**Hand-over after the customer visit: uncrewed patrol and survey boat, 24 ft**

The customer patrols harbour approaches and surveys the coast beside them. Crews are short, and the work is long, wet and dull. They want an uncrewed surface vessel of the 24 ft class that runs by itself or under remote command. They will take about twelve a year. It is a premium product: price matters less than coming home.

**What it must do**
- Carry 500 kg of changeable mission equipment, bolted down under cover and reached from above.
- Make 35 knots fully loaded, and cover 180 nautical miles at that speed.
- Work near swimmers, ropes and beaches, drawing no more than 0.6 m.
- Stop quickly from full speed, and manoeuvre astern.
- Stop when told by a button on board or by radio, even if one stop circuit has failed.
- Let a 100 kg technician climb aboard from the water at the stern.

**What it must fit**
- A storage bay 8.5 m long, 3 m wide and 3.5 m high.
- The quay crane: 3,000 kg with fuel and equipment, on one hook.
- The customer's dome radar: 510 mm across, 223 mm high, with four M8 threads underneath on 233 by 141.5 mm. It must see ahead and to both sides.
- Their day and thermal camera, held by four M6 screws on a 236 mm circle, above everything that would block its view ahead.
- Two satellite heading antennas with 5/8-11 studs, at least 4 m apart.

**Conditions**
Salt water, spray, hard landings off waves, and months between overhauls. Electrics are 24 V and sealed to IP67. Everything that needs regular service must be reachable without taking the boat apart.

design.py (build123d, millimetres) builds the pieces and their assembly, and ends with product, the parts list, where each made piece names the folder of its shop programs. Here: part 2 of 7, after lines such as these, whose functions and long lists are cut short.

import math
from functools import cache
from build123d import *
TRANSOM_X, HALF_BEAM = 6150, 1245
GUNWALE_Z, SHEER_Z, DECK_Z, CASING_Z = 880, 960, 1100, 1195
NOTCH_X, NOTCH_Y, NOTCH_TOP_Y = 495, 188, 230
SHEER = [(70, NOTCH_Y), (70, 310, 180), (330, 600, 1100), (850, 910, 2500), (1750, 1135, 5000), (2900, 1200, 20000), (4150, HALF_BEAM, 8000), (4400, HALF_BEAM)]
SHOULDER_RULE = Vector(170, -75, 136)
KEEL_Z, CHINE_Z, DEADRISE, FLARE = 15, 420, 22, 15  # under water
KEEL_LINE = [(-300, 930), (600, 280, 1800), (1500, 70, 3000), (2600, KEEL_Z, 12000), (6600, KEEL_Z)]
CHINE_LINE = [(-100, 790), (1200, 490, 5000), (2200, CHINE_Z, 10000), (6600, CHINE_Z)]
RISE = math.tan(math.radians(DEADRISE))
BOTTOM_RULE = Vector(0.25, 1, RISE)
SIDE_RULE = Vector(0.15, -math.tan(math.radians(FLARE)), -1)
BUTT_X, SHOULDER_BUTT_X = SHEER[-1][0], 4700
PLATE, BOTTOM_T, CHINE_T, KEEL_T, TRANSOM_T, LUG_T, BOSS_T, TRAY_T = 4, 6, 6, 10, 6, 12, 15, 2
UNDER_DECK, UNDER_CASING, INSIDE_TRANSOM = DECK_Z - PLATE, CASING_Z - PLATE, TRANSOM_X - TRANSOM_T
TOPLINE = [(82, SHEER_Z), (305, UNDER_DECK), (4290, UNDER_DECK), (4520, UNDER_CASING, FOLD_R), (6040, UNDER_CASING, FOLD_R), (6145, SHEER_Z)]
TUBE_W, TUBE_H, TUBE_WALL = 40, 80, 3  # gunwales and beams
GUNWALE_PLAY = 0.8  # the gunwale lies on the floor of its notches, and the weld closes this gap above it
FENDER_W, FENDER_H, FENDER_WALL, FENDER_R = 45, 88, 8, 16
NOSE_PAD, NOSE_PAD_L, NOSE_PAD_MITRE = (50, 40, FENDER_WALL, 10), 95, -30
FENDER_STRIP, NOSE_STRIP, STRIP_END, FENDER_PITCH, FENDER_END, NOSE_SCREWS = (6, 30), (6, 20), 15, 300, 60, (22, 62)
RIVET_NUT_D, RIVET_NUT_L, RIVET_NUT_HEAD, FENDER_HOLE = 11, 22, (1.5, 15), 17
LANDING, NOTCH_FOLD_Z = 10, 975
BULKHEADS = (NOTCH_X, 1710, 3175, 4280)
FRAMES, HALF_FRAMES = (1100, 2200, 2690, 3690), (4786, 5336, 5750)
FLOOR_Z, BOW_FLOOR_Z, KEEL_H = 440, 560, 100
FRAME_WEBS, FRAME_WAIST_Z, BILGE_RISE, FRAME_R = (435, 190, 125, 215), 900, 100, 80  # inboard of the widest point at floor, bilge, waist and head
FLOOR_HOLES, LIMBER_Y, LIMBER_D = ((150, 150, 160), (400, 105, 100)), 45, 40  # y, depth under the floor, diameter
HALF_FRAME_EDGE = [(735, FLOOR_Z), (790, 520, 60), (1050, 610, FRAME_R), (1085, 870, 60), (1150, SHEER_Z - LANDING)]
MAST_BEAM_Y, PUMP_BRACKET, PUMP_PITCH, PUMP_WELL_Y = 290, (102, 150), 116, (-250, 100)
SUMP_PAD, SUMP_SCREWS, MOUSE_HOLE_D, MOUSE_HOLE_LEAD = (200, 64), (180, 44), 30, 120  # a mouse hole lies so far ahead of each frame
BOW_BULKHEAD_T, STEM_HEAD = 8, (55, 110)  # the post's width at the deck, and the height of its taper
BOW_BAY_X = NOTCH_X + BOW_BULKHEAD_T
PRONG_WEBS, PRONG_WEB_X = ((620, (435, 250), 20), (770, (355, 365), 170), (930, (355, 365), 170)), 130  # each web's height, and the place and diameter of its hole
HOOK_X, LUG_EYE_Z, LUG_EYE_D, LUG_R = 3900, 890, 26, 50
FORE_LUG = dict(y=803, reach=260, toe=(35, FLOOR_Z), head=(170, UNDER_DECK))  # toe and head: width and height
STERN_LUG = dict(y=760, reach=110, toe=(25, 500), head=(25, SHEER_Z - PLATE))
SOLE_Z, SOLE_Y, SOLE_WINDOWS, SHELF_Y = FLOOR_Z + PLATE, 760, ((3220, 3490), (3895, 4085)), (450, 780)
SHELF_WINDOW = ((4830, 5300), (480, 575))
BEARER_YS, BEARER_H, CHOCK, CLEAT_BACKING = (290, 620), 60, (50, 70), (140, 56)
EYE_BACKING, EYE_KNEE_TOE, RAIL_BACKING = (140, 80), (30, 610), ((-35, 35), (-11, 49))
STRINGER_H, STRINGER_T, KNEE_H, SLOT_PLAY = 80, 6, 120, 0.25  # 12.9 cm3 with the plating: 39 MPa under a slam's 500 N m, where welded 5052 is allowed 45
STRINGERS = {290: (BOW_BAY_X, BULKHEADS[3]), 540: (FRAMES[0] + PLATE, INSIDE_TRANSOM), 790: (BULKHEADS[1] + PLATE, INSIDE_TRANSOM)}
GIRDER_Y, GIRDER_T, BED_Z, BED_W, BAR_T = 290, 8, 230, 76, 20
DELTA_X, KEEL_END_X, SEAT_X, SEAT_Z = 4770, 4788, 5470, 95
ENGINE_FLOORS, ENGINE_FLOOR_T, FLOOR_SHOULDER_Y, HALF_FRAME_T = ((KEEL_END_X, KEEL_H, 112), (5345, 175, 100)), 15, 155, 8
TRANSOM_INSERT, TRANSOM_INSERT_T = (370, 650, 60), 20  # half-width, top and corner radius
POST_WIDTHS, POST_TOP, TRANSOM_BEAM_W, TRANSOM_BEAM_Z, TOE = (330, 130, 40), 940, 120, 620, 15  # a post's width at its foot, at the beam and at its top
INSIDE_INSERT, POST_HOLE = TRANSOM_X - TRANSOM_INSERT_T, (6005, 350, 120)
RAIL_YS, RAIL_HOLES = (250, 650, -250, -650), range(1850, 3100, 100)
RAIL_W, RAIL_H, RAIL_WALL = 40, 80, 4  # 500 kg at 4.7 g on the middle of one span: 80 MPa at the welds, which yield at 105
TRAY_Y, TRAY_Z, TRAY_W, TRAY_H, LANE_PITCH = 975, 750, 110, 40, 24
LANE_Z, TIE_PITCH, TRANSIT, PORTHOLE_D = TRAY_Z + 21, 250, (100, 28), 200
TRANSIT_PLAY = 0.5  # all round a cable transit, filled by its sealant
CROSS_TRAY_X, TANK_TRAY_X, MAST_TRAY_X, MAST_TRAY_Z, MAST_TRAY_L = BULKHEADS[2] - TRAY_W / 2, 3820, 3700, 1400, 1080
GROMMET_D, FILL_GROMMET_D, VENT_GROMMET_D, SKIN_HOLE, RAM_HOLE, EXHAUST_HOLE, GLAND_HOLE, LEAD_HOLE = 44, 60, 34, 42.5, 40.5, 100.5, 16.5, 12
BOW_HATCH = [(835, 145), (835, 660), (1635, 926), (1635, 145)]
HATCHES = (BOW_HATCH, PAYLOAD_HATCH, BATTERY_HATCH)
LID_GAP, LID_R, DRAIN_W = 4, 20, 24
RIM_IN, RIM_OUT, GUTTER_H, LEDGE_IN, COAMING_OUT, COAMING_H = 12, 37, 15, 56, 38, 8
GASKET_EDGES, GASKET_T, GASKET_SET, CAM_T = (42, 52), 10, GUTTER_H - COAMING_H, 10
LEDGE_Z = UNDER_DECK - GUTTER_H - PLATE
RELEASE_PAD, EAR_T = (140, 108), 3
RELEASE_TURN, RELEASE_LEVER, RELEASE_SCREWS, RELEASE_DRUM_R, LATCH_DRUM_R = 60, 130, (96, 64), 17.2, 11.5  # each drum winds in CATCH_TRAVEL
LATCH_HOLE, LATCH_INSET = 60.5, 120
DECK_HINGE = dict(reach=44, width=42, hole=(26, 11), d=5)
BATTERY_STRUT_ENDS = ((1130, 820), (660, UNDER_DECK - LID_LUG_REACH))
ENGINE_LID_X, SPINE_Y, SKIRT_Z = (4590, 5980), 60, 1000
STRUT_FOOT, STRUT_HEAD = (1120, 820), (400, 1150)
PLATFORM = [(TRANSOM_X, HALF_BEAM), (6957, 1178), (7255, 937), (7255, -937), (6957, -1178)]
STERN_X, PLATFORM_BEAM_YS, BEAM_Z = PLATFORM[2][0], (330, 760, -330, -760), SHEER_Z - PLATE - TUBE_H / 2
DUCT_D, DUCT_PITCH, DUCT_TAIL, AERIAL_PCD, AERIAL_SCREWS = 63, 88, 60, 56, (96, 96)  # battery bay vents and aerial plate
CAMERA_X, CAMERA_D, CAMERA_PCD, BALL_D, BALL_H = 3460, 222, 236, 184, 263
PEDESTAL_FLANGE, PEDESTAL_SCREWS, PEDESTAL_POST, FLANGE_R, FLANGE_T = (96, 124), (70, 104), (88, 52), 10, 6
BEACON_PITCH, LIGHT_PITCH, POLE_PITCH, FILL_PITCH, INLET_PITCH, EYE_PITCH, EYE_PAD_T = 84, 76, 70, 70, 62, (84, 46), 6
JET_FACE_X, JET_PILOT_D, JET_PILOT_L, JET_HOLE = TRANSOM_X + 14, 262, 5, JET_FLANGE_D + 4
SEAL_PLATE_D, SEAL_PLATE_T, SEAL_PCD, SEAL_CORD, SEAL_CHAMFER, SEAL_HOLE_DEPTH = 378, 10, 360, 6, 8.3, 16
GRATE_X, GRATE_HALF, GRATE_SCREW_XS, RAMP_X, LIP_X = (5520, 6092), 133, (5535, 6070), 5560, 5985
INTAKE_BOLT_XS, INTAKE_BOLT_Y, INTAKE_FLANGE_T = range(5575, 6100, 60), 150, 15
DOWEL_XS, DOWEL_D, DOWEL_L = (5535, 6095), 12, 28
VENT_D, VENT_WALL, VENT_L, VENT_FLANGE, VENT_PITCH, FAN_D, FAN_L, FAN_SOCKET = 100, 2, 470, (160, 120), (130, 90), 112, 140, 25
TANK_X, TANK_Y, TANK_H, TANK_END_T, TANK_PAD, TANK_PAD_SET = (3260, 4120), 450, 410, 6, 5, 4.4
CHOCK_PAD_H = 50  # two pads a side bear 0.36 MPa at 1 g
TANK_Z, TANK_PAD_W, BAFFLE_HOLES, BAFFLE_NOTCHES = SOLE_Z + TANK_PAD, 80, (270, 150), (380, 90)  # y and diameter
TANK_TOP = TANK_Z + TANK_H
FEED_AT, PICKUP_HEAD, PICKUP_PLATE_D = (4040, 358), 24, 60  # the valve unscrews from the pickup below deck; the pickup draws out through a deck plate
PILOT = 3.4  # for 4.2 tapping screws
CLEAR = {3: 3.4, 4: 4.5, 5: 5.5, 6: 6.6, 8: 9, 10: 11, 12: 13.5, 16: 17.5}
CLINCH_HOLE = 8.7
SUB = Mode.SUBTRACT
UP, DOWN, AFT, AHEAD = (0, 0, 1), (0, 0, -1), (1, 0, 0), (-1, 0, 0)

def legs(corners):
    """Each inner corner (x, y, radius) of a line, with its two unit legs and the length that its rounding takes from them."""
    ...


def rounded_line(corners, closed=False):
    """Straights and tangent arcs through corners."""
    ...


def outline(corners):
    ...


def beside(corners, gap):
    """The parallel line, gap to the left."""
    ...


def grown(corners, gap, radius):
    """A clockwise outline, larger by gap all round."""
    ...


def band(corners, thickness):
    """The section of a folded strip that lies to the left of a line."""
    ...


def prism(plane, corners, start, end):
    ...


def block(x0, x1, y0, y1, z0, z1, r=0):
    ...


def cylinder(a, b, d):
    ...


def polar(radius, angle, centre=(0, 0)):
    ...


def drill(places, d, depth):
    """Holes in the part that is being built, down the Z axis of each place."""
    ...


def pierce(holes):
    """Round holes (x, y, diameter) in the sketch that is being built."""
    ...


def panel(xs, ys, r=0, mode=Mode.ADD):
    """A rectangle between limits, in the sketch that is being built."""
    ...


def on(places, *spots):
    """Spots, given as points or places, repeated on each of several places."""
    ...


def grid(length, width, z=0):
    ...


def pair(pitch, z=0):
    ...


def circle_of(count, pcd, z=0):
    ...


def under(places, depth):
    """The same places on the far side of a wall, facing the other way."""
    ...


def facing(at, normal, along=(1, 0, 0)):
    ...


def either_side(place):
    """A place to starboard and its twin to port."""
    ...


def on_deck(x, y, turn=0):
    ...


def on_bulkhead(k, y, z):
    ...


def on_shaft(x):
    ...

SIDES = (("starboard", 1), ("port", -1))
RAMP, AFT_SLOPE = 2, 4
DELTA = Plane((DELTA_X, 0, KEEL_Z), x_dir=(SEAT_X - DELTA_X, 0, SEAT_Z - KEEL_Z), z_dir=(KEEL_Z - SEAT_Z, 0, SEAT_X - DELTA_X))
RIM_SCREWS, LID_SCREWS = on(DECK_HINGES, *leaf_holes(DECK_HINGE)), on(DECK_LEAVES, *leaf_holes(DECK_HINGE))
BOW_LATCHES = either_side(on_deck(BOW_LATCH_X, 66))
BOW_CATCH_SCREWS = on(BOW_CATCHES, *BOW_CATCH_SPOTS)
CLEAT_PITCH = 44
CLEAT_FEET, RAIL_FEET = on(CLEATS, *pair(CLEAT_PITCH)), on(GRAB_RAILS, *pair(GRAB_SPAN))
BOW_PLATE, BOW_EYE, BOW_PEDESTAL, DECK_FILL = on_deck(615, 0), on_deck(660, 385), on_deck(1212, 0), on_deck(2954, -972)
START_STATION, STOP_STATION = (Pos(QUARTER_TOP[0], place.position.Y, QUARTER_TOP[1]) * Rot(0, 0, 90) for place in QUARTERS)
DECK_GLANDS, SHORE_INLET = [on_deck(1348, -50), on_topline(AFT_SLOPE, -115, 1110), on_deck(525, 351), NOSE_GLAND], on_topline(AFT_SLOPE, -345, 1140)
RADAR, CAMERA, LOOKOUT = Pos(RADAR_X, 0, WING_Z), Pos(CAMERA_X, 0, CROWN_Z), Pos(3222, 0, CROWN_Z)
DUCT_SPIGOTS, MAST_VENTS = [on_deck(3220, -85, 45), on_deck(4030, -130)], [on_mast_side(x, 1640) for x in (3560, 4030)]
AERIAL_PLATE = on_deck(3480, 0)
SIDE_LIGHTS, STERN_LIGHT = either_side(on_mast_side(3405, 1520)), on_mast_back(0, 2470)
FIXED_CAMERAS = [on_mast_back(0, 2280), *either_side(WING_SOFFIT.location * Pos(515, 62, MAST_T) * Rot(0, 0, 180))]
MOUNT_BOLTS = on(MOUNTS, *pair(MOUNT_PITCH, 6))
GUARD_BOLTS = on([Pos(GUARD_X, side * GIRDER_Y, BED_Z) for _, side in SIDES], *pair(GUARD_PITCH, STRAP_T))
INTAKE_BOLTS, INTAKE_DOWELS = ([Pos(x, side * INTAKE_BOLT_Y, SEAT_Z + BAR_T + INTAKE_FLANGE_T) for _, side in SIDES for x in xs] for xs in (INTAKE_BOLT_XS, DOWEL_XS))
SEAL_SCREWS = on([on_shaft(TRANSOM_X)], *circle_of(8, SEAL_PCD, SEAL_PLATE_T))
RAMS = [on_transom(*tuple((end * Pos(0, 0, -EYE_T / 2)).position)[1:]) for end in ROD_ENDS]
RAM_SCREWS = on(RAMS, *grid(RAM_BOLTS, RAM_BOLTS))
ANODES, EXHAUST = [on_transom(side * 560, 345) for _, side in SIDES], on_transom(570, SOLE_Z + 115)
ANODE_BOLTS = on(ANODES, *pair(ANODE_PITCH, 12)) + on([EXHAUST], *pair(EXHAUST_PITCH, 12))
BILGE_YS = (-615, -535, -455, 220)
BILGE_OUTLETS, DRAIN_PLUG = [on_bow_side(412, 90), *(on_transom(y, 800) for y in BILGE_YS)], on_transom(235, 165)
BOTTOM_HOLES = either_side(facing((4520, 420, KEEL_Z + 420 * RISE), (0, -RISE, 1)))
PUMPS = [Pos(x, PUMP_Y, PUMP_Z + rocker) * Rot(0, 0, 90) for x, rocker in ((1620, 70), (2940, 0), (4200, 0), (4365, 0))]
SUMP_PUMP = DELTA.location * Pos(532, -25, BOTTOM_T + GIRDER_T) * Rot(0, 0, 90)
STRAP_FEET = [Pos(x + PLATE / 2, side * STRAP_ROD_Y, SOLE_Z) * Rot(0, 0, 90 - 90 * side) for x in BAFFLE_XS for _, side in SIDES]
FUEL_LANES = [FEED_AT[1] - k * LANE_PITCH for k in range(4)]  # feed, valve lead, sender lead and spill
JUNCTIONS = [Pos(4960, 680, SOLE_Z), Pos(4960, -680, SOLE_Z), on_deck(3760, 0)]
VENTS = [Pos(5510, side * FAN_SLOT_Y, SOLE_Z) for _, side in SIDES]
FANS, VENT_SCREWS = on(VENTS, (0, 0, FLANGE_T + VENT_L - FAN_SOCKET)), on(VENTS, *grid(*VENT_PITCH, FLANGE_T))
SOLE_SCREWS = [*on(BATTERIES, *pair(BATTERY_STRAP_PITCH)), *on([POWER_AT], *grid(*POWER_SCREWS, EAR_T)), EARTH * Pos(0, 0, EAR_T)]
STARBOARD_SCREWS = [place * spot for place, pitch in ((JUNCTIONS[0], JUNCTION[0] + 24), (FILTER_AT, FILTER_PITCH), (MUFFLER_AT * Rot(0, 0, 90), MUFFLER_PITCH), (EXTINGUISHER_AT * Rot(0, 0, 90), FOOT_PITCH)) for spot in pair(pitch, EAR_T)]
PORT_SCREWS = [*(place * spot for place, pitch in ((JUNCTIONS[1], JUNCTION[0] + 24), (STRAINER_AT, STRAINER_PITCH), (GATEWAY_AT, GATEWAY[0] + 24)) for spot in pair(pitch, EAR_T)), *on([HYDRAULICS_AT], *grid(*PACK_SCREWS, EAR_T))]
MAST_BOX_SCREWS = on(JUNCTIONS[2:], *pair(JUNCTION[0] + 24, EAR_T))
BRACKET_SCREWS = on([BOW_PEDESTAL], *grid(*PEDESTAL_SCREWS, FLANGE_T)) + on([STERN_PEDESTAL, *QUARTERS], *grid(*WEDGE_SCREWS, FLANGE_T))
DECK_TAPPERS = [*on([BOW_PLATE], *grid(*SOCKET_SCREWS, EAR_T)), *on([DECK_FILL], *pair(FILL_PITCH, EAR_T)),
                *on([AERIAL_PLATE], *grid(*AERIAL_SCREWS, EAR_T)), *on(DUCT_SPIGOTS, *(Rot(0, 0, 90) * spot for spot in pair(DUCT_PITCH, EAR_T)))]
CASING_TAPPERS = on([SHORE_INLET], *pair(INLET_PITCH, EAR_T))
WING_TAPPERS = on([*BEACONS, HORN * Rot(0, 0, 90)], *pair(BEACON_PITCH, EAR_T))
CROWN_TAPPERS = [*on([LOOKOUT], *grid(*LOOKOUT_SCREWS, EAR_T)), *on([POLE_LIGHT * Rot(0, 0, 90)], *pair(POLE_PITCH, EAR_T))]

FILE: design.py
SHELL_TAPPERS, BACK_TAPPERS, SOFFIT_TAPPERS = (on(places, *pair(LIGHT_PITCH, EAR_T)) for places in (SIDE_LIGHTS, [STERN_LIGHT, FIXED_CAMERAS[0]], FIXED_CAMERAS[1:]))
STATION_TAPPERS, PUMP_TAPPERS = on([START_STATION, STOP_STATION], *pair(BEACON_PITCH, EAR_T)), on(PUMPS, *(Rot(0, 0, 90) * spot for spot in pair(PUMP_PITCH, EAR_T)))
SUMP_TAPPERS, VENT_TAPPERS = on([SUMP_PUMP], *grid(*SUMP_SCREWS, FLANGE_T)), on(MAST_VENTS, *pair(DUCT_PITCH, EAR_T))
HULL_TAPPERS, MAST_TAPPERS = DECK_TAPPERS + CASING_TAPPERS, WING_TAPPERS + CROWN_TAPPERS + SHELL_TAPPERS + BACK_TAPPERS + SOFFIT_TAPPERS + VENT_TAPPERS
EYE_BOLTS, CAMERA_SCREWS = on([BOW_EYE], *grid(*EYE_PITCH, EYE_PAD_T)), on([CAMERA], *circle_of(4, CAMERA_PCD, 6))
EYE_NUTS, DECK_BOLTS, CLEAT_BOLTS = under(EYE_BOLTS, EYE_PAD_T + PLATE + LUG_T), under(RAIL_FEET, PLATE + BOTTOM_T), under(CLEAT_FEET, PLATE + GIRDER_T)
# Ways through the watertight bulkheads: four-cable transits and hose grommets
HOSE_Z, LOW_HOSE_Z, FUEL_Z, LOOM_Z, PULL_Z = 930, 835, TANK_TOP + 45, 990, 1055
TRANSITS = [*(on_bulkhead(k, side * TRAY_Y, LANE_Z) for k in (2, 3) for _, side in SIDES), on_bulkhead(1, 0, LOOM_Z), on_bulkhead(2, 0, LOOM_Z), on_bulkhead(3, sum(FUEL_LANES) / 4, FUEL_Z), on_bulkhead(3, 0, PULL_Z)]
GROMMETS = [on_bulkhead(2, BILGE_YS[0], LOW_HOSE_Z), *(on_bulkhead(3, y, HOSE_Z) for y in BILGE_YS[:2])]
FILL_GROMMET, VENT_GROMMET = on_bulkhead(2, DECK_FILL.position.Y, 1015), on_bulkhead(2, -897, 1030)
PORTHOLES = [facing((BULKHEADS[1] + PLATE, 0, 760), (1, 0, 0), (0, 1, 0)), *either_side(facing((BULKHEADS[3], 800, 880), (-1, 0, 0), (0, 1, 0))),
             facing((BULKHEADS[2], -800, 880), (-1, 0, 0), (0, 1, 0)), facing((BULKHEADS[3] + PLATE, 140, 320), (1, 0, 0), (0, 1, 0))]
SIDE_FOAM, SIDE_FOAM_Z, BOW_FOAM, BOW_FOAM_Y = (340, 330, 90), 660, (520, 420, 300), 360
SIDE_FOAMS = [either_side(facing((x, HALF_BEAM - LANDING + (GUNWALE_Z - SIDE_FOAM_Z) * SIDE_RULE.Y, SIDE_FOAM_Z), (0, -1, -SIDE_RULE.Y)))[k] for k in (0, 1) for x in (4575, 5060, 5545, 5950)]


# ---------------------------------------------------------------- the lofted hull

def ruled(plane, corners, closing, rule):
    """The body behind a plate that can be rolled: it follows a line in the plane, and is straight along the rule."""
    across = Plane(plane.origin, z_dir=rule)
    seen = lambda p: Vector(*tuple(across.to_local_coords(plane.from_local_coords(tuple(p)[:2])))[:2])
    line = [tuple(seen(corners[0]))[:2]]
    for at, a, b, reach in legs(corners):
        u, v = seen(at) - seen(at - a * reach), seen(at + b * reach) - seen(at)
        line.append((seen(at).X, seen(at).Y, round(min(u.length, v.length) / math.tan(math.radians(u.get_angle(v)) / 2), -1)))
    return prism(across, line + [tuple(seen(p))[:2] for p in (corners[-1], *closing)], -7000, 7000)

@cache
def bottom_body():
    return ruled(Plane.XZ, KEEL_LINE, [(KEEL_LINE[-1][0], 2000), (KEEL_LINE[0][0], 2000)], BOTTOM_RULE)


@cache
def chine_body():
    return ruled(Plane.XZ, CHINE_LINE, [(CHINE_LINE[-1][0], 2000), (CHINE_LINE[0][0], 2000)], (0, 1, 0))


def wall_body(z, rule):
    line = beside(SHEER, -LANDING)
    return ruled(Plane.XY.offset(z), [(line[0][0], -400), *line[1:-1], (7000, line[-1][1])], [(7000, -400)], rule)


@cache
def topsides_body():
    return chine_body() & wall_body(GUNWALE_Z, SIDE_RULE) & block(0, TRANSOM_X, 0, 1500, 0, GUNWALE_Z)


@cache
def bilge_body():
    flat = prism(Plane.XZ, [(DELTA_X, KEEL_Z), (SEAT_X, SEAT_Z), (6500, SEAT_Z), (6500, -50), (DELTA_X, -50)], -500, 500)
    return (bottom_body() & block(0, TRANSOM_X, 0, 1500, 0, GUNWALE_Z)) - chine_body() - flat


@cache
def upper_body():
    return wall_body(SHEER_Z, SHOULDER_RULE) & prism(Plane.XZ, TOPLINE, -1500, 0)


def belt_body(inset):
    line = beside(SHEER, -inset)
    return prism(Plane.XY, [(line[0][0], 0), *line[1:-1], (TRANSOM_X, line[-1][1]), (TRANSOM_X, 0)], GUNWALE_Z, SHEER_Z)


def notch():
    lean = (NOTCH_TOP_Y - NOTCH_Y) / (UNDER_DECK - NOTCH_FOLD_Z)
    return prism(Plane.YZ, [(-50, 0), (NOTCH_Y, 0), (NOTCH_Y, NOTCH_FOLD_Z, 2 * BOW_BULKHEAD_T), (NOTCH_TOP_Y + 100 * lean, UNDER_DECK + 100), (-50, UNDER_DECK + 100)], -500, NOTCH_X)


def between(x0, x1, y0=0):
    return block(x0, x1, y0, 1500, -100, 1500)


def engine_opening(gap, spine=None, skirt=None, r=0):
    return block(ENGINE_LID_X[0] - gap, ENGINE_LID_X[1] + gap, spine or SPINE_Y - gap, 1500, skirt or SKIRT_Z - gap, 1500, r)


def skin(body, rule, keep=lambda face: True):
    """The faces of a body that run along a rule."""
    return [f for f in body.faces() if abs(f.normal_at().dot(Vector(rule).normalized())) < 1e-5 and keep(f)]


def plating(faces, thickness):
    """A plate with square-cut edges on these faces."""
    return Solid.thicken(Shell(faces) if len(faces) > 1 else faces[0], thickness)


def cut_by(body, plane):
    """The faces in which a plane cuts a body, for a sketch on that plane."""
    return [plane.to_local_coords(f) for f in body.intersect(Face.make_rect(20000, 20000, plane)).faces()]


def fitted(room, plane, thickness):
    """The largest square-cut plate on a plane that fits in a room."""
    with BuildPart() as plate:
        with BuildSketch(plane):
            add(cut_by(room, plane))
            add(cut_by(room, plane.offset(thickness)), mode=Mode.INTERSECT)
        extrude(amount=thickness)
    return plate.part


def port_hand(part):
    with BuildPart() as twin:
        add(part)
        mirror(about=Plane.XZ, mode=Mode.REPLACE)
    return twin.part


def height(body, x, y):
    return min(point.Z for point, _ in body.find_intersection_points(Axis((x, y, 0), (0, 0, 1))))


def drains(hatch, width):
    """The two channels that run outboard from a hatch's outer corners."""
    return [outline([(x - width / 2, y - 40), (x + width / 2, y - 40), (x + width / 2, 1400), (x - width / 2, 1400)]) for x, y in (hatch[1], hatch[-2])]


def make_starboard_bottom():
    with BuildPart() as plate:
        add(plating(skin((bilge_body() & between(0, BUTT_X, KEEL_T / 2)) - notch(), BOTTOM_RULE), BOTTOM_T))
    return plate.part


def make_port_bottom():
    return port_hand(make_starboard_bottom())


def make_aft_bottom():
    with BuildPart() as plate:
        add(plating(skin(bilge_body() & between(BUTT_X, TRANSOM_X, KEEL_T / 2), BOTTOM_RULE), BOTTOM_T))
        drill(BOTTOM_HOLES[:1], SKIN_HOLE, 10)  # seacock or sounder
    return plate.part


def chine_plate(x0, x1):
    with BuildPart() as plate:
        add(plating(skin((topsides_body() & between(x0, x1, NOTCH_Y)) - bottom_body(), (0, 1, 0), lambda f: f.normal_at().Z < -0.9), -CHINE_T))
    return plate.part


@cache
def make_starboard_chine():
    return chine_plate(0, BUTT_X)


def make_port_chine():
    return port_hand(make_starboard_chine())


@cache
def make_aft_chine():
    return chine_plate(BUTT_X, TRANSOM_X)


def side_plate(x0, x1):
    with BuildPart() as plate:
        add(plating(skin(topsides_body() & between(x0, x1, NOTCH_Y), SIDE_RULE), PLATE))
    return plate.part


def bow_side():
    plain = side_plate(0, BUTT_X)
    with BuildPart() as plate:
        add(plain)
        drill(on(NOSE_PADS[:1], *NOSE_ROW), RIVET_NUT_D, PLATE + 1)
    return plate.part


def make_starboard_side():
    plain = bow_side()
    with BuildPart() as plate:
        add(plain)
        drill(BILGE_OUTLETS[:1], SKIN_HOLE, 10)  # the bow pump's outlet
    return plate.part


def make_port_side():
    return port_hand(bow_side())


def make_aft_side():
    return side_plate(BUTT_X, TRANSOM_X)


def shoulder_plate(x0, x1):
    scuppers = [block(x - DRAIN_W / 2, x + DRAIN_W / 2, y, 1500, UNDER_DECK - GUTTER_H, 1500) for hatch in HATCHES for x, y in (hatch[1], hatch[-2])]
    with BuildPart() as plate:
        add(plating(skin((upper_body() & between(x0, x1)) - [notch(), engine_opening(LID_GAP), *scuppers], SHOULDER_RULE), PLATE))
    return plate.part


def make_starboard_shoulder():
    return shoulder_plate(0, SHOULDER_BUTT_X)


def make_port_shoulder():
    return port_hand(make_starboard_shoulder())


def make_aft_shoulder():
    return shoulder_plate(SHOULDER_BUTT_X, TRANSOM_X)


@cache
def make_starboard_notch_wall():
    bow = [body & between(0, NOTCH_X, 100) for body in (bilge_body(), topsides_body(), belt_body(0), upper_body())]
    with BuildPart() as wall:
        add(plating([f for f in (bow[0].fuse(*bow[1:]) - notch()).clean().faces() if f.normal_at().Y < -0.9], BOW_BULKHEAD_T))
    return wall.part


def make_port_notch_wall():
    return port_hand(make_starboard_notch_wall())


def make_prong_top():
    (x0, z0), (x1, z1) = TOPLINE[:2]
    with BuildPart() as plate:
        add(plating([f for f in (upper_body() - notch()).faces() if f.normal_at().get_angle(Vector(z0 - z1, 0, x1 - x0)) < 0.01], PLATE))
    return plate.part


def tube_section(width, depth, wall, radius=0):
    with BuildSketch() as profile:
        if radius:
            RectangleRounded(width, depth, radius)
            RectangleRounded(width - 2 * wall, depth - 2 * wall, radius - wall, mode=SUB)
        else:
            Rectangle(width, depth)
            Rectangle(width - 2 * wall, depth - 2 * wall, mode=SUB)
    return profile.sketch


def round_the_bow(profile, offset):
    path = rounded_line(beside(SHEER, offset))
    with BuildPart() as bar:
        with BuildSketch(Plane(path @ 0, x_dir=(1, 0, 0), z_dir=path % 0)):
            add(profile)
        sweep(path=path)
    return bar.part


def sawn(profile, length, start=0, end=0):
    """A length of a section along X, with mitres in plan."""
    with BuildPart() as bar:
        with BuildSketch(Plane.YZ.offset(-50)):
            add(profile)
        extrude(amount=length + 100)
        split(bisect_by=Plane((0, 0, 0), z_dir=(*polar(1, -start), 0)))
        split(bisect_by=Plane((length, 0, 0), z_dir=(*polar(-1, -end), 0)))
    return bar.part


def platform_edge(k, offset):
    """Place, length and mitres of the bar along the platform's side (0), corner (1) or stern (2)."""
    line = beside([SHEER[-1], *PLATFORM], offset)
    (a, before, way, _), (b, _, after, _) = list(legs(line))[k:k + 2]
    start = -before.get_angle(way) / 2
    if k == 0 and offset < 0:
        a, start = a + way * ((TRANSOM_X - a.X) / way.X), 2 * start
    return Plane(a, x_dir=way).location, (b - a).length, start, way.get_angle(after) / 2


TUBE, FENDER = (TUBE_W, TUBE_H, TUBE_WALL), (FENDER_W, FENDER_H, FENDER_WALL, FENDER_R)
PAYLOAD_BAY, TANK_BAY, ENGINE_BAY = (b - a - PLATE for a, b in zip(BULKHEADS[1:], (*BULKHEADS[2:], INSIDE_TRANSOM)))
PLATFORM_BEAM = STERN_X - TUBE_W - TRANSOM_X
SIDE_FENDER = (platform_edge(0, FENDER_W / 2)[0].position.X - BUTT_X, 0, -platform_edge(0, FENDER_W / 2)[2])


def screw_pitches(length):
    """Even stations for the screws of a length of fender."""
    count = math.ceil((length - 2 * FENDER_END) / FENDER_PITCH)
    return [FENDER_END + (length - 2 * FENDER_END) * k / count for k in range(count + 1)]


def screw_row(stations, depth=FENDER_W):
    """Places on the back of a straight fender, in its own frame, Z outboard."""
    return [facing((x, -depth / 2, 0), (0, 1, 0)) for x in stations]


def bow_screw_row():
    sheer = rounded_line(SHEER)
    return [facing(sheer @ u, Vector(UP).cross(sheer % u), UP) for u in (run / sheer.length for run in screw_pitches(sheer.length))]


def nose_pad_place(side):
    """Under the bow fender's end: X runs down the prong's stem, Y ahead."""
    down = Vector(SIDE_RULE.X, 0, SIDE_RULE.Z).normalized()
    stand_off, drop = (PLATE + NOSE_PAD[0] / 2) / -down.Z, GUNWALE_Z - SHEER_Z + FENDER_H
    return facing((SHEER[0][0] + LANDING + SIDE_RULE.X * drop - stand_off, side * (NOTCH_Y + NOSE_PAD[1] / 2), GUNWALE_Z - drop), (0, 1, 0), down)


GUNWALE_AT, FENDER_AT, BEAM_AT = Pos(0, 0, GUNWALE_Z + TUBE_H / 2), Pos(0, 0, SHEER_Z - FENDER_H / 2), Pos(0, 0, BEAM_Z)
SIDE_FENDER_AT, NOSE_PADS = FENDER_AT * Pos(BUTT_X, HALF_BEAM + FENDER_W / 2, 0), [nose_pad_place(side) for _, side in SIDES]
PLATFORM_FENDERS = [FENDER_AT * platform_edge(k, FENDER_W / 2)[0] for k in range(3)]
AFT_GUNWALES = [GUNWALE_AT * Pos(x, side * (HALF_BEAM - TUBE_W / 2), 0) * Rot(0, 0, 90 - 90 * side) for x, (_, side) in zip((BUTT_X, TRANSOM_X), SIDES)]
NOSE_PAD_CUT = (NOSE_PAD_L, -math.degrees(math.atan(SIDE_RULE.X)), NOSE_PAD_MITRE)
BOW_ROW, SIDE_ROW, NOSE_ROW = bow_screw_row(), screw_row(screw_pitches(TRANSOM_X - BUTT_X)), screw_row(NOSE_SCREWS, NOSE_PAD[0])
PLATFORM_ROWS = [screw_row(screw_pitches(platform_edge(k, FENDER_W / 2)[1])) for k in range(3)]
# The same rows on the tubes behind the fenders
BOW_GUNWALE_ROW, AFT_GUNWALE_ROW = on([GUNWALE_AT.inverse() * FENDER_AT], *BOW_ROW), on([AFT_GUNWALES[0].inverse() * SIDE_FENDER_AT], *SIDE_ROW)
TUBE_ROWS = [on([(BEAM_AT * platform_edge(k, -TUBE_W / 2)[0]).inverse() * PLATFORM_FENDERS[k]], *PLATFORM_ROWS[k]) for k in range(3)]
# The holes at each screw: diameter, and the heights over the fender's back between which their wall lies
TUBE_HOLES, STRIP_HOLES = [(RIVET_NUT_D, 0, -TUBE_WALL)], [(CLEAR[8], FENDER_WALL + FENDER_STRIP[0], FENDER_WALL)]
FENDER_HOLES, NOSE_PAD_HOLES = ([(FENDER_HOLE, depth, depth - FENDER_WALL), (FENDER_HOLE, FENDER_WALL, 0)] for depth in (FENDER_W, NOSE_PAD[0]))


def holed(blank, row, holes):
    with BuildPart() as bar:
        add(blank)
        add([place * cylinder((0, 0, top + 1), (0, 0, bottom - 1), d) for place in row for d, top, bottom in holes], mode=SUB)
    return bar.part


def make_bow_gunwale():
    return holed(round_the_bow(tube_section(*TUBE), -TUBE_W / 2), BOW_GUNWALE_ROW, TUBE_HOLES)


def make_port_bow_gunwale():
    return port_hand(make_bow_gunwale())


def make_aft_gunwale():
    return holed(sawn(tube_section(*TUBE), TRANSOM_X - BUTT_X), AFT_GUNWALE_ROW, TUBE_HOLES)


def make_bow_fender():
    return holed(round_the_bow(tube_section(*FENDER), FENDER_W / 2), BOW_ROW, FENDER_HOLES)


def make_side_fender():
    return holed(sawn(tube_section(*FENDER), *SIDE_FENDER), SIDE_ROW, FENDER_HOLES)


def platform_fender(k):
    return holed(sawn(tube_section(*FENDER), *platform_edge(k, FENDER_W / 2)[1:]), PLATFORM_ROWS[k], FENDER_HOLES)


def make_quarter_fender():
    return platform_fender(0)


def make_corner_fender():
    return platform_fender(1)


def make_stern_fender():
    return platform_fender(2)


def make_nose_pad():
    return holed(sawn(tube_section(*NOSE_PAD), *NOSE_PAD_CUT), NOSE_ROW, NOSE_PAD_HOLES)


def make_bow_strip():
    with BuildSketch() as section:
        Rectangle(*FENDER_STRIP)
    return holed(round_the_bow(section.sketch, FENDER_WALL + FENDER_STRIP[0] / 2), BOW_ROW, STRIP_HOLES)


def fender_strip(row, section=FENDER_STRIP):
    """The flat bar in a straight fender's hollow"""
    (thickness, width), first, last = section, row[0].position, row[-1].position
    with BuildPart() as bar:
        with BuildSketch(Plane.XZ.offset(-first.Y - FENDER_WALL)):
            panel((first.X - STRIP_END, last.X + STRIP_END), (-width / 2, width / 2))
            pierce((place.position.X, 0, CLEAR[8]) for place in row)
        extrude(amount=-thickness)
    return bar.part


def make_side_strip():
    return fender_strip(SIDE_ROW)


def make_quarter_strip():
    return fender_strip(PLATFORM_ROWS[0])


def make_corner_strip():
    return fender_strip(PLATFORM_ROWS[1])


def make_stern_strip():
    return fender_strip(PLATFORM_ROWS[2])


def make_nose_strip():
    return fender_strip(NOSE_ROW, NOSE_STRIP)


# ---------------------------------------------------------------- framing

def station(x):
    """The starboard half of the hull's inside at x, slotted for keel, chine, stringers and gunwale."""
    plane = Plane.YZ.offset(x)
    gunwale = cut_by(belt_body(TUBE_W), plane)[0].bounding_box().max.X
    chine = ((make_starboard_chine() if x < BUTT_X else make_aft_chine()) & between(x, x + PLATE)).bounding_box()
    with BuildSketch() as half:
        for body in (bilge_body(), topsides_body(), belt_body(TUBE_W), upper_body()):
            add(cut_by(body, plane))
        add(outline([(chine.min.Y, chine.min.Z), (1500, chine.min.Z), (1500, chine.max.Z), (chine.min.Y, chine.max.Z)]), mode=SUB)
        add(outline([(gunwale, SHEER_Z), (1500, SHEER_Z), (1500, SHEER_Z + GUNWALE_PLAY), (gunwale, SHEER_Z + GUNWALE_PLAY)]), mode=SUB)
        slots = [(y, y + STRINGER_T, height(bottom_body(), x, y + STRINGER_T) + STRINGER_H) for y, (x0, x1) in STRINGERS.items() if x0 < x < x1]
        if NOTCH_X < x < KEEL_END_X:
            slots.append((-KEEL_T / 2, KEEL_T / 2, height(bottom_body(), x, 0) - KEEL_Z + KEEL_H))
        for y0, y1, top in slots:
            add(outline([(y0 - SLOT_PLAY, 0), (y1 + SLOT_PLAY, 0), (y1 + SLOT_PLAY, top), (y0 - SLOT_PLAY, top)]), mode=SUB)
    return half.sketch


def bulkhead(x, thickness=PLATE):
    here = lambda places: [place for place in places if abs(place.position.X - x) < 2 * PLATE]
    with BuildPart() as plate:
        with BuildSketch(Plane.YZ.offset(x)):
            add(station(x))
            mirror(about=Plane.YZ)
            for place in here(TRANSITS):
                with Locations((place.position.Y, place.position.Z)):
                    RectangleRounded(*(size + 2 * TRANSIT_PLAY for size in TRANSIT), 6, mode=SUB)
            pierce((p.position.Y, p.position.Z, d) for places, d in ((GROMMETS, GROMMET_D), ([FILL_GROMMET], FILL_GROMMET_D), ([VENT_GROMMET], VENT_GROMMET_D), (PORTHOLES, PORTHOLE_D)) for p in here(places))
        extrude(amount=thickness)
    return plate.part


def make_bow_bulkhead():
    return bulkhead(BULKHEADS[0], BOW_BULKHEAD_T)


def make_collision_bulkhead():
    return bulkhead(BULKHEADS[1])


def make_tank_bulkhead():
    return bulkhead(BULKHEADS[2])


def make_engine_bulkhead():
    return bulkhead(BULKHEADS[3])


def frame(x, floor=FLOOR_Z, bearers=(), pins=()):
    half = station(x)
    toe, bilge, waist, head = (round(half.bounding_box().max.X) - web for web in FRAME_WEBS)
    with BuildPart() as plate:
        with BuildSketch(Plane.YZ.offset(x)):
            add(half)
            add(outline([(-10, floor), (toe, floor, FRAME_R), (bilge, floor + BILGE_RISE, FRAME_R), (waist, FRAME_WAIST_Z, FRAME_R), (head, LEDGE_Z), (1500, LEDGE_Z), (1500, 1500), (-10, 1500)]), mode=SUB)
            pierce((y, floor - depth, d) for y, depth, d in FLOOR_HOLES)
            pierce([(LIMBER_Y, height(bottom_body(), x, LIMBER_Y), LIMBER_D), *((*pin, CLEAR[10]) for pin in pins)])
            for y in bearers:
                panel([y + side * (GIRDER_T / 2 + SLOT_PLAY) for _, side in SIDES], (floor - BEARER_H, floor + 1), mode=SUB)
            mirror(about=Plane.YZ)
        extrude(amount=PLATE)
    return plate.part


def make_bow_frame():
    return frame(FRAMES[0], BOW_FLOOR_Z)


def make_fore_payload_frame():
    return frame(FRAMES[1])


def make_aft_payload_frame():
    return frame(FRAMES[2])


def make_tank_frame():
    return frame(FRAMES[3], bearers=BEARER_YS, pins=BATTERY_STRUT_ENDS[:1])


def make_half_frame():
    """Welded to the girder's whole depth and round the bed's edge. It has no limber: the bilge drains inboard through the girder."""
    girder, bed, under_bed = GIRDER_Y + GIRDER_T / 2, GIRDER_Y + BED_W / 2, BED_Z - BAR_T
    with BuildPart() as plate:
        with BuildSketch(Plane.YZ):
            add(station(HALF_FRAMES[1]))
            add(outline([(-10, 0), (girder, 0), (girder, under_bed), (bed, under_bed), (bed, BED_Z), (SHELF_Y[0] - 10, FLOOR_Z, 10), *HALF_FRAME_EDGE,
                         (1500, SHEER_Z - LANDING), (1500, 1500), (-10, 1500)]), mode=SUB)
            pierce([(*STRUT_FOOT, CLEAR[10])])
        extrude(amount=HALF_FRAME_T)
    return plate.part


def engine_floor(x, top, hollow):
    """From girder to girder, 15 clear of the engine. Its limbers lie beside the keel, or on the delta plate where that is wide."""
    girder, under_bed = GIRDER_Y - GIRDER_T / 2, BED_Z - BAR_T
    foot = DELTA.offset(BOTTOM_T).intersect(Axis((x + ENGINE_FLOOR_T, 0, 0), UP)).Z
    with BuildPart() as plate:
        with BuildSketch(Plane.YZ.offset(x)):
            add(outline([(0, foot), ((foot - KEEL_Z) / RISE, foot), (girder, KEEL_Z + girder * RISE), (girder, under_bed), (FLOOR_SHOULDER_Y, under_bed, 20), (hollow, top, 40), (0, top)]))
            pierce([(LIMBER_Y, max(foot, KEEL_Z + LIMBER_Y * RISE), MOUSE_HOLE_D)])
            mirror(about=Plane.YZ)
        extrude(amount=ENGINE_FLOOR_T)
    return plate.part


def make_sump_floor():
    return engine_floor(*ENGINE_FLOORS[0])


def make_gearbox_floor():
    return engine_floor(*ENGINE_FLOORS[1])


def transom_outline(mode):
    """The transom without its insert, or the insert alone."""
    half, top, radius = TRANSOM_INSERT
    with BuildSketch() as plate:
        add(station(INSIDE_TRANSOM))
        Rectangle(3000, 2 * SHEER_Z, mode=Mode.INTERSECT)
        mirror(about=Plane.YZ)
        RectangleRounded(2 * half, 2 * top, radius, mode=mode)
    return plate.sketch


def make_transom():
    with BuildPart() as plate:
        with BuildSketch(Plane.YZ.offset(INSIDE_TRANSOM)):
            add(transom_outline(SUB))
        extrude(amount=TRANSOM_T)
        drill(ANODE_BOLTS, CLEAR[8], 30)
        drill([EXHAUST], EXHAUST_HOLE, 10)
        drill(BILGE_OUTLETS[1:], SKIN_HOLE, 10)
    return plate.part


def make_transom_insert():
    """Flush outside. The step inside is faired by the weld; the seal plate's screws end in blind holes."""
    with BuildPart() as plate:
        with BuildSketch(Plane.YZ.offset(INSIDE_INSERT)):
            add(transom_outline(Mode.INTERSECT))
        extrude(amount=TRANSOM_INSERT_T)
        drill([on_shaft(TRANSOM_X)], JET_HOLE, TRANSOM_INSERT_T)
        drill(SEAL_SCREWS, 6, SEAL_PLATE_T + SEAL_HOLE_DEPTH)
        drill(RAM_SCREWS, CLEAR[8], TRANSOM_INSERT_T)
        drill(RAMS, RAM_HOLE, TRANSOM_INSERT_T)
        drill([DRAIN_PLUG], SKIN_HOLE, TRANSOM_INSERT_T)
    return plate.part


def make_transom_post():
    (foot, waist, head), step = POST_WIDTHS, TRANSOM_INSERT[1] + TOE
    with BuildPart() as post:
        with BuildSketch(Plane.XZ.offset(-GIRDER_Y)):
            add(outline([(INSIDE_INSERT, BED_Z), (INSIDE_INSERT, step), (INSIDE_TRANSOM, step + TOE), (INSIDE_TRANSOM, POST_TOP), (INSIDE_TRANSOM - head, POST_TOP),
                         (INSIDE_INSERT - waist, TRANSOM_BEAM_Z, 400), (INSIDE_INSERT - foot, BED_Z + TOE), (INSIDE_INSERT - foot, BED_Z)]))
            pierce([POST_HOLE])
        extrude(amount=GIRDER_T / 2, both=True)
    return post.part


def make_transom_beam():
    half = GIRDER_Y - GIRDER_T / 2
    with BuildPart() as beam:
        with BuildSketch(Plane.XY.offset(TRANSOM_BEAM_Z)):
            panel((INSIDE_INSERT - TRANSOM_BEAM_W, INSIDE_INSERT), (-half, half))
        extrude(amount=GIRDER_T)
    return beam.part


def longitudinal(y, thickness, x0, x1, depth, drop=0):
    """An upright bar that follows the bottom at y and stands inboard of it."""
    plane = Plane.XZ.offset(-y)
    bottom = cut_by(bottom_body() & block(x0, x1, -10, 1500, 0, 900), plane)
    with BuildPart() as bar:
        with BuildSketch(plane if y else plane.offset(-thickness / 2)):
            with Locations((0, -drop)):
                add(bottom)
            with Locations((0, depth - drop)):
                add(bottom, mode=SUB)
        extrude(amount=thickness)
    return bar.part


def make_keel():
    with BuildPart() as bar:
        add(longitudinal(0, KEEL_T, BOW_BAY_X, KEEL_END_X, KEEL_H, KEEL_Z))
        mouse_holes(KEEL_T / 2, FRAMES[0], KEEL_END_X, MOUSE_HOLE_D / 2 + BOTTOM_T)
    return bar.part


def make_stem_post():
    """The keel bar's continuation up the back of the notch."""
    width, taper = STEM_HEAD
    above_bottom = cut_by(bottom_body() & between(0, FRAMES[0], -10), Plane.XZ)
    with BuildPart() as post:
        with BuildSketch(Plane.XZ):
            add(outline([(BOW_BAY_X, 0), (BOW_BAY_X + KEEL_H, 0), (BOW_BAY_X + KEEL_H, UNDER_DECK - taper, 60), (BOW_BAY_X + width, UNDER_DECK), (BOW_BAY_X, UNDER_DECK)]))
            with Locations((0, KEEL_H - KEEL_Z)):
                add(above_bottom, mode=Mode.INTERSECT)
        extrude(amount=KEEL_T / 2, both=True)
    return post.part


def prong_web(body, z, hole, d):
    """A level plate between notch wall, bow bulkhead and the hull's side. They are welded in from above, the lowest first."""
    blank = fitted(body & between(PRONG_WEB_X, NOTCH_X, NOTCH_Y), Plane.XY.offset(z), PLATE)
    with BuildPart() as web:
        add(blank)
        drill([Pos(*hole, z + PLATE)], d, PLATE)
    return web.part


def make_lower_prong_web():
    return prong_web(bilge_body(), *PRONG_WEBS[0])


def make_middle_prong_web():
    return prong_web(topsides_body(), *PRONG_WEBS[1])


def make_upper_prong_web():
    return prong_web(belt_body(TUBE_W), *PRONG_WEBS[2])


def make_bow_eye_knee():
    """Leads a 20 kN tow from the eye's backing into deck and bow bulkhead. Its toe stops short of the bottom, to make no hard spot there."""
    x, y, _ = BOW_EYE.position
    fore, aft, seat, (toe, z) = x - EYE_BACKING[0] / 2 - 1, x + EYE_BACKING[0] / 2, UNDER_DECK - LUG_T, EYE_KNEE_TOE
    with BuildPart() as knee:
        with BuildSketch(Plane.XZ.offset(-y)):
            add(outline([(BOW_BAY_X, z), (BOW_BAY_X + toe, z), (aft, seat - 20), (aft, seat), (fore, seat), (fore, UNDER_DECK), (BOW_BAY_X, UNDER_DECK)]))
        extrude(amount=GIRDER_T / 2, both=True)
    return knee.part


def mouse_holes(y, x0, x1, rise=0):
    """Cuts a limber ahead of each frame in the fore-and-aft bar that is being built, whose outer face lies at y."""
    xs = [x - MOUSE_HOLE_LEAD for x in (*BULKHEADS, *FRAMES, *HALF_FRAMES, INSIDE_TRANSOM) if x0 < x <= x1]
    drill([facing((x, y, height(bottom_body(), x, y) + rise), (0, 1, 0)) for x in xs], MOUSE_HOLE_D, KEEL_T)


def stringer(k):
    """A stringer that reaches the transom ends in a knee."""
    y, (x0, x1) = list(STRINGERS.items())[k]
    top = KEEL_Z + (y + STRINGER_T) * RISE + STRINGER_H - 5
    with BuildPart() as bar:
        add(longitudinal(y + STRINGER_T, STRINGER_T, x0, x1, STRINGER_H))
        if x1 == INSIDE_TRANSOM:
            add(prism(Plane.XZ, [(x1 - 2 * KNEE_H, top), (x1, top), (x1, top + KNEE_H), (x1 - 15, top + KNEE_H)], -y - STRINGER_T, -y))
        mouse_holes(y + STRINGER_T, x0, x1)
    return bar.part


def make_inner_stringer():
    return stringer(0)


def make_middle_stringer():
    return stringer(1)


def make_outer_stringer():
    return stringer(2)

def make_stringer_knee():
    """Stands on a stringer, on either side of the engine bulkhead."""
    with BuildPart() as knee:
        with BuildSketch(Plane.XZ):
            Polygon((0, 0), (2 * KNEE_H, 0), (2 * KNEE_H, STRINGER_T), (TOE, KNEE_H - TOE), (0, KNEE_H - TOE), align=None)
        extrude(amount=STRINGER_T / 2, both=True)
    return knee.part


def make_delta_plate():
    vee = prism(Plane.YZ, [(0, KEEL_Z), (500, KEEL_Z + 500 * RISE), (-500, KEEL_Z + 500 * RISE)], KEEL_END_X, SEAT_X)
    return fitted(vee, DELTA, BOTTOM_T)


def make_jet_seat():
    half = (SEAT_Z - KEEL_Z) / RISE
    with BuildPart() as seat:
        with BuildSketch(Plane.XY.offset(SEAT_Z)):
            panel((SEAT_X, INSIDE_INSERT), (-half, half))
            panel(GRATE_X, (-GRATE_HALF, GRATE_HALF), 20, SUB)
        extrude(amount=BAR_T)
        drill(INTAKE_BOLTS, 10, INTAKE_FLANGE_T + BAR_T)
        drill(INTAKE_DOWELS, DOWEL_D, DOWEL_L)
        with Locations(*on(INTAKE_DOWELS, (0, 0, -DOWEL_L))):
            Cone(0, DOWEL_D / 2, 0.3 * DOWEL_D, align=(Align.CENTER, Align.CENTER, Align.MAX), mode=SUB)  # the drill's point
    return seat.part


def make_engine_girder():
    outer = GIRDER_Y + GIRDER_T / 2
    with BuildPart() as girder:
        with BuildSketch(Plane.XZ.offset(-outer)):
            panel((BULKHEADS[3] + PLATE, INSIDE_INSERT), (KEEL_Z + outer * RISE, BED_Z - BAR_T))
        extrude(amount=GIRDER_T)
        mouse_holes(outer, BULKHEADS[3], INSIDE_TRANSOM)
    return girder.part


def make_engine_bed():
    """The girder's top flange, from bulkhead to transom."""
    with BuildPart() as bed:
        with BuildSketch(Plane.XY.offset(BED_Z)):
            panel((BULKHEADS[3] + PLATE, INSIDE_INSERT), (GIRDER_Y - BED_W / 2, GIRDER_Y + BED_W / 2))
        extrude(amount=-BAR_T)
        drill(MOUNT_BOLTS[:4], 12, 30)
        drill(GUARD_BOLTS[:2], 8, 30)
    return bed.part


def make_payload_rail():
    with BuildPart() as rail:
        with BuildSketch(Plane.YZ.offset(BULKHEADS[1] + PLATE)):
            panel((-RAIL_W / 2, RAIL_W / 2), (0, RAIL_H))
            panel((RAIL_WALL - RAIL_W / 2, RAIL_W / 2 - RAIL_WALL), (RAIL_WALL, RAIL_H - RAIL_WALL), mode=SUB)
        extrude(amount=BULKHEADS[2] - BULKHEADS[1] - PLATE)
        drill([Pos(x, 0, RAIL_H) for x in RAIL_HOLES], RIVET_NUT_D, RAIL_WALL)
    return rail.part


def lifting_lug(x, y, reach, toe, head):
    """A chain plate that stands edgewise on the wall at x and points at the hook."""
    way = Vector(HOOK_X - x, -y).normalized()
    plane = Plane((x, y, 0), x_dir=way, z_dir=way.cross(Vector(UP))).offset(-LUG_T / 2)
    nose = [(reach + LUG_R, LUG_EYE_Z + rise, LUG_R) for rise in (-40, 40)]
    outer = max(STRINGERS)
    footing = Pos(0, STRINGER_H, 0) * longitudinal(outer + STRINGER_T, 2 * STRINGER_H, *BULKHEADS[1:3], STRINGER_H)
    room = (prism(plane, [(-LUG_T, toe[1]), toe, *nose, head, (-LUG_T, head[1])], -LUG_T, 2 * LUG_T) & between(*STRINGERS[outer])) - footing
    blank = fitted(room, plane, LUG_T)
    with BuildPart() as lug:
        add(blank)
        drill([plane.location * Pos(reach, LUG_EYE_Z, LUG_T)], LUG_EYE_D, LUG_T)
    return lug.part


def make_lifting_lug():
    """On the collision bulkhead, from the outer stringer up to the deck."""
    return lifting_lug(BULKHEADS[1] + PLATE, **FORE_LUG)


def make_stern_lifting_lug():
    """On the transom, back to back with a knee and beam of the platform."""
    return lifting_lug(INSIDE_TRANSOM, **STERN_LUG)


def make_sole():
    with BuildPart() as sole:
        with BuildSketch(Plane.XY.offset(FLOOR_Z)):
            panel((BULKHEADS[2] + PLATE, BULKHEADS[3]), (-SOLE_Y, SOLE_Y))
            panel((TANK_X[1] + 5, BULKHEADS[3] + 50), PUMP_WELL_Y, 20, SUB)  # way to the bilge pump
            for xs in SOLE_WINDOWS:  # air for the tank's bottom
                panel(xs, (30 - BEARER_YS[0], BEARER_YS[0] - 30), 40, SUB)
        extrude(amount=PLATE)
        drill(SOLE_SCREWS, CLINCH_HOLE, 10)
        drill(STRAP_FEET, CLEAR[10], PLATE)
    return sole.part


def make_sole_bearer():
    with BuildPart() as bar:
        with BuildSketch(Plane.XZ):
            panel((BULKHEADS[2] + PLATE, BULKHEADS[3]), (FLOOR_Z - BEARER_H, FLOOR_Z))
        extrude(amount=GIRDER_T / 2, both=True)
    return bar.part


def make_tank_chock():
    length, high = CHOCK
    with BuildPart() as chock:
        with BuildSketch(Plane.XZ):
            add(outline([(0, 0), (length, 0), (length, 8), (12, high, 4), (0, high)]))
        extrude(amount=GIRDER_T / 2, both=True)
    return chock.part


def make_chock_face():
    """Set off from the tank as built by a spacer, and welded before its pad goes in."""
    with BuildPart() as face:
        with BuildSketch(Plane.YZ):
            panel((-TANK_PAD_W / 2, TANK_PAD_W / 2), (0, CHOCK[1]))
        extrude(amount=-BOTTOM_T)
    return face.part


def make_chock_pad():
    """Bonded to the tank above its bend, so that no water stands between them; the chock squeezes it by 12 %."""
    with BuildPart() as pad:
        with BuildSketch(Plane.YZ.offset(-BOTTOM_T - TANK_PAD_SET)):
            panel((-TANK_PAD_W / 2, TANK_PAD_W / 2), (CHOCK[1] - CHOCK_PAD_H, CHOCK[1]), 5)
        extrude(amount=TANK_PAD)
    return pad.part


def make_cleat_backing():
    with BuildPart() as plate:
        with BuildSketch():
            RectangleRounded(*CLEAT_BACKING, 15)
        extrude(amount=GIRDER_T)
        drill(pair(CLEAT_PITCH, GIRDER_T), CLEAR[8], GIRDER_T)
    return plate.part


def make_bow_eye_backing():
    with BuildPart() as plate:
        with BuildSketch():
            RectangleRounded(*EYE_BACKING, 15)
        extrude(amount=LUG_T)
        drill(grid(*EYE_PITCH, LUG_T), CLEAR[10], LUG_T)
    return plate.part


def make_rail_backing():
    with BuildPart() as plate:
        with BuildSketch():
            panel(*RAIL_BACKING, 10)
            Circle(CLEAR[8] / 2, mode=SUB)
        extrude(amount=BOTTOM_T)
    return plate.part


def make_release_pad():
    """Takes a release lever's screws, so that none pierces the watertight bulkhead."""
    with BuildPart() as pad:
        with BuildSketch():
            RectangleRounded(*RELEASE_PAD, 15)
        extrude(amount=-LUG_T)
        drill(grid(*RELEASE_SCREWS), 6, LUG_T)
    return pad.part


def make_vent_flange():
    with BuildPart() as flange:
        with BuildSketch():
            RectangleRounded(*VENT_FLANGE, FLANGE_R)
            Circle(VENT_D / 2 - 2 * VENT_WALL, mode=SUB)
        extrude(amount=FLANGE_T)
        drill(grid(*VENT_PITCH, FLANGE_T), CLEAR[6], FLANGE_T)
    return flange.part


def make_vent_pipe():
    with BuildPart() as pipe:
        with BuildSketch(Plane.YZ):
            Circle(VENT_D / 2)
            Circle(VENT_D / 2 - VENT_WALL, mode=SUB)
        extrude(amount=VENT_L)
    return pipe.part


def shelf(side, screws):
    with BuildPart() as plate:
        with BuildSketch(Plane.XY.offset(FLOOR_Z)):
            panel((BULKHEADS[3] + PLATE, INSIDE_TRANSOM), [side * y for y in SHELF_Y])
            panel(SHELF_WINDOW[0], [side * y for y in SHELF_WINDOW[1]], 30, SUB)
            for x in HALF_FRAMES:
                panel((x - SLOT_PLAY, x + HALF_FRAME_T + SLOT_PLAY), (side * HALF_FRAME_EDGE[0][0], side * HALF_BEAM), mode=SUB)
        extrude(amount=PLATE)
        drill(screws + VENT_SCREWS, CLINCH_HOLE, 12)
        drill(VENTS, VENT_D - 4 * VENT_WALL, PLATE)
    return plate.part


def make_starboard_shelf():
    return shelf(1, STARBOARD_SCREWS)


def make_port_shelf():
    return shelf(-1, PORT_SCREWS)


def make_pump_bracket():
    with BuildPart() as plate:
        with BuildSketch():
            RectangleRounded(*PUMP_BRACKET, 10)
        extrude(amount=-BOTTOM_T)
        drill([Rot(0, 0, 90) * spot for spot in pair(PUMP_PITCH)], PILOT, BOTTOM_T)
    return plate.part


def make_sump_pump_pad():
    with BuildPart() as plate:
        with BuildSketch():
            RectangleRounded(*SUMP_PAD, 10)
        extrude(amount=-GIRDER_T)
        drill(grid(*SUMP_SCREWS), PILOT, GIRDER_T)
    return plate.part


def cable_tray(length):
    with BuildPart() as tray:
        with BuildSketch(Plane.YZ):
            add(outline(band([(-TRAY_W / 2, TRAY_H), (-TRAY_W / 2, 0, 7), (TRAY_W / 2, 0, 7), (TRAY_W / 2, TRAY_H)], TRAY_T)))
        extrude(amount=length)
        drill([Pos(x, y, TRAY_T) for x in range(100, length - 50, TIE_PITCH) for y in (-LANE_PITCH, LANE_PITCH)], 10, TRAY_T)  # for cable ties
    return tray.part


def make_tank_bay_tray():
    return cable_tray(TANK_BAY)


def make_engine_bay_tray():
    return cable_tray(ENGINE_BAY)


def make_cross_tray():
    return cable_tray(2 * TRAY_Y + TRAY_W)


def make_tank_tray():
    return cable_tray(2 * TANK_Y)


def make_mast_tray():
    return cable_tray(MAST_TRAY_L)


def make_deck_beam():
    return sawn(tube_section(*TUBE), PAYLOAD_BAY)


def make_mast_beam():
    return sawn(tube_section(*TUBE), TANK_BAY)


def foam_block(size):
    with BuildPart() as foam:
        Box(*size, align=(Align.CENTER, Align.CENTER, Align.MIN))
    return foam.part


def make_side_foam():
    return foam_block(SIDE_FOAM)


def make_bow_foam():
    return foam_block(BOW_FOAM)


# ---------------------------------------------------------------- deck, gutters and deck lids

@cache
def waterplane(z):
    return cut_by(wall_body(SHEER_Z, SHOULDER_RULE) & between(TOPLINE[1][0], TOPLINE[2][0]), Plane.XY.offset(z))


def make_deck():
    (x0, z0), (x1, z1, _) = TOPLINE[RAMP:RAMP + 2]
    end = x0 - PLATE * math.sin(math.atan2(z1 - z0, x1 - x0))
    with BuildSketch() as grooves:
        add([groove for hatch in HATCHES for groove in drains(hatch, DRAIN_W - 4)])
        with Locations((0, -14)):
            add(waterplane(UNDER_DECK), mode=Mode.INTERSECT)
    with BuildPart() as deck:
        with BuildSketch(Plane.XY.offset(UNDER_DECK)):
            add(waterplane(UNDER_DECK))
            Rectangle(2 * end, 3000, mode=Mode.INTERSECT)
            Rectangle(2 * NOTCH_X, 2 * NOTCH_TOP_Y, mode=SUB)
            add([grown(hatch, LID_GAP, LID_R + 2 * LID_GAP) for hatch in HATCHES], mode=SUB)
            add(grooves.sketch, mode=SUB)
            mirror(about=Plane.XZ)
        extrude(amount=PLATE)
        drill(CLEAT_FEET + RAIL_FEET, CLEAR[8], PLATE)
        drill(EYE_BOLTS, CLEAR[10], 12)
        drill(RIM_SCREWS, CLEAR[5], 10)
        drill(DECK_TAPPERS + BRACKET_SCREWS[:4], PILOT, 12)
        drill(MAST_BOX_SCREWS, CLINCH_HOLE, 10)
        drill(BOW_LATCHES, LATCH_HOLE, PLATE)
        drill(DECK_GLANDS[::2], GLAND_HOLE, PLATE)
        drill([DECK_FILL], 51, PLATE)
        drill([on_deck(*FEED_AT)], PICKUP_PLATE_D, PLATE)  # over the fuel pickup
        drill([BOW_PLATE, JUNCTIONS[2], AERIAL_PLATE], 90, PLATE)
        drill(DUCT_SPIGOTS, DUCT_D + 1, PLATE)
    return deck.part


def rim_bar(xs, ys, screws=(), thread=DECK_HINGE["d"]):
    """A length of flat bar round a gutter; an end that reaches the shoulder is sawn to its slant."""
    with BuildPart() as bar:
        with BuildSketch(Plane.XY.offset(UNDER_DECK - GUTTER_H)):
            panel(xs, ys)
            pierce((screw.position.X, abs(screw.position.Y), thread) for screw in screws)
        extrude(amount=GUTTER_H)
        add(upper_body(), mode=Mode.INTERSECT)
    return bar.part


def inner_rim(hatch, *holes):
    (fore, y), (aft, _) = hatch[0], hatch[-1]
    return rim_bar((fore - RIM_IN, aft + RIM_IN), (y - RIM_OUT, y - RIM_IN), *holes)


def fore_rim(hatch, *holes):
    x, y = hatch[0]
    return rim_bar((x - RIM_OUT, x - RIM_IN), (y - RIM_OUT, HALF_BEAM), *holes)


def aft_rim(hatch):
    x, y = hatch[-1]
    return rim_bar((x + RIM_IN, x + RIM_OUT), (y - RIM_OUT, HALF_BEAM))


def sill(hatch):
    """The gutter's outer wall, between its drains; both ends are bevelled to lie on the shoulder."""
    with BuildSketch() as walls:
        add([grown(hatch, RIM_OUT, 40), *drains(hatch, 2 * RIM_OUT)])
        add(waterplane(UNDER_DECK - GUTTER_H), mode=Mode.INTERSECT)
        add([grown(hatch, RIM_IN, LID_R + RIM_IN), *drains(hatch, DRAIN_W)], mode=SUB)
    with BuildPart() as wall:
        with BuildSketch(Plane.XY.offset(UNDER_DECK - GUTTER_H)):
            add(walls.faces().sort_by(SortBy.AREA)[-2])
        extrude(amount=GUTTER_H)
        add(upper_body(), mode=Mode.INTERSECT)
    return wall.part


def ledge(hatch, screws=()):
    with BuildPart() as plate:
        with BuildSketch(Plane.XY.offset(LEDGE_Z)):
            add([grown(hatch, RIM_OUT, 40), *drains(hatch, 2 * RIM_OUT)])
            add(waterplane(LEDGE_Z + PLATE), mode=Mode.INTERSECT)
            add(grown(hatch, -LEDGE_IN, LID_R), mode=SUB)
            pierce((screw.position.X, screw.position.Y, CLEAR[6]) for screw in screws)
        extrude(amount=PLATE)
    return plate.part


def upstand(hatch, edges, z, thickness):
    with BuildPart() as ring:
        with BuildSketch(Plane.XY.offset(z)):
            for inset, mode in zip(edges, (Mode.ADD, SUB)):
                add(grown(hatch, -inset, LID_R + LEDGE_IN - inset), mode=mode)
        extrude(amount=thickness)
    return ring.part


def coaming(hatch, high=COAMING_H):
    return upstand(hatch, (COAMING_OUT, LEDGE_IN), LEDGE_Z + PLATE, high)


def gasket(hatch):
    """Soft sponge EPDM at its free height; the lid squeezes it by 30 %."""
    return upstand(hatch, GASKET_EDGES, UNDER_DECK - GASKET_SET, GASKET_T)


def deck_lid(hatch, latches=(), screws=()):
    with BuildPart() as lid:
        with BuildSketch(Plane.XY.offset(UNDER_DECK)):
            add(grown(hatch, -LID_GAP, LID_R))
            for place, d in [(p, LATCH_HOLE) for p in latches] + [(p, CLEAR[5]) for p in screws]:
                with Locations((place.position.X, abs(place.position.Y))):
                    Circle(d / 2, mode=SUB)
        extrude(amount=PLATE)
    return lid.part


def make_bow_rim():
    return inner_rim(BOW_HATCH)


def make_starboard_bow_fore_rim():
    return fore_rim(BOW_HATCH, BOW_CATCH_SCREWS[:4], 6)
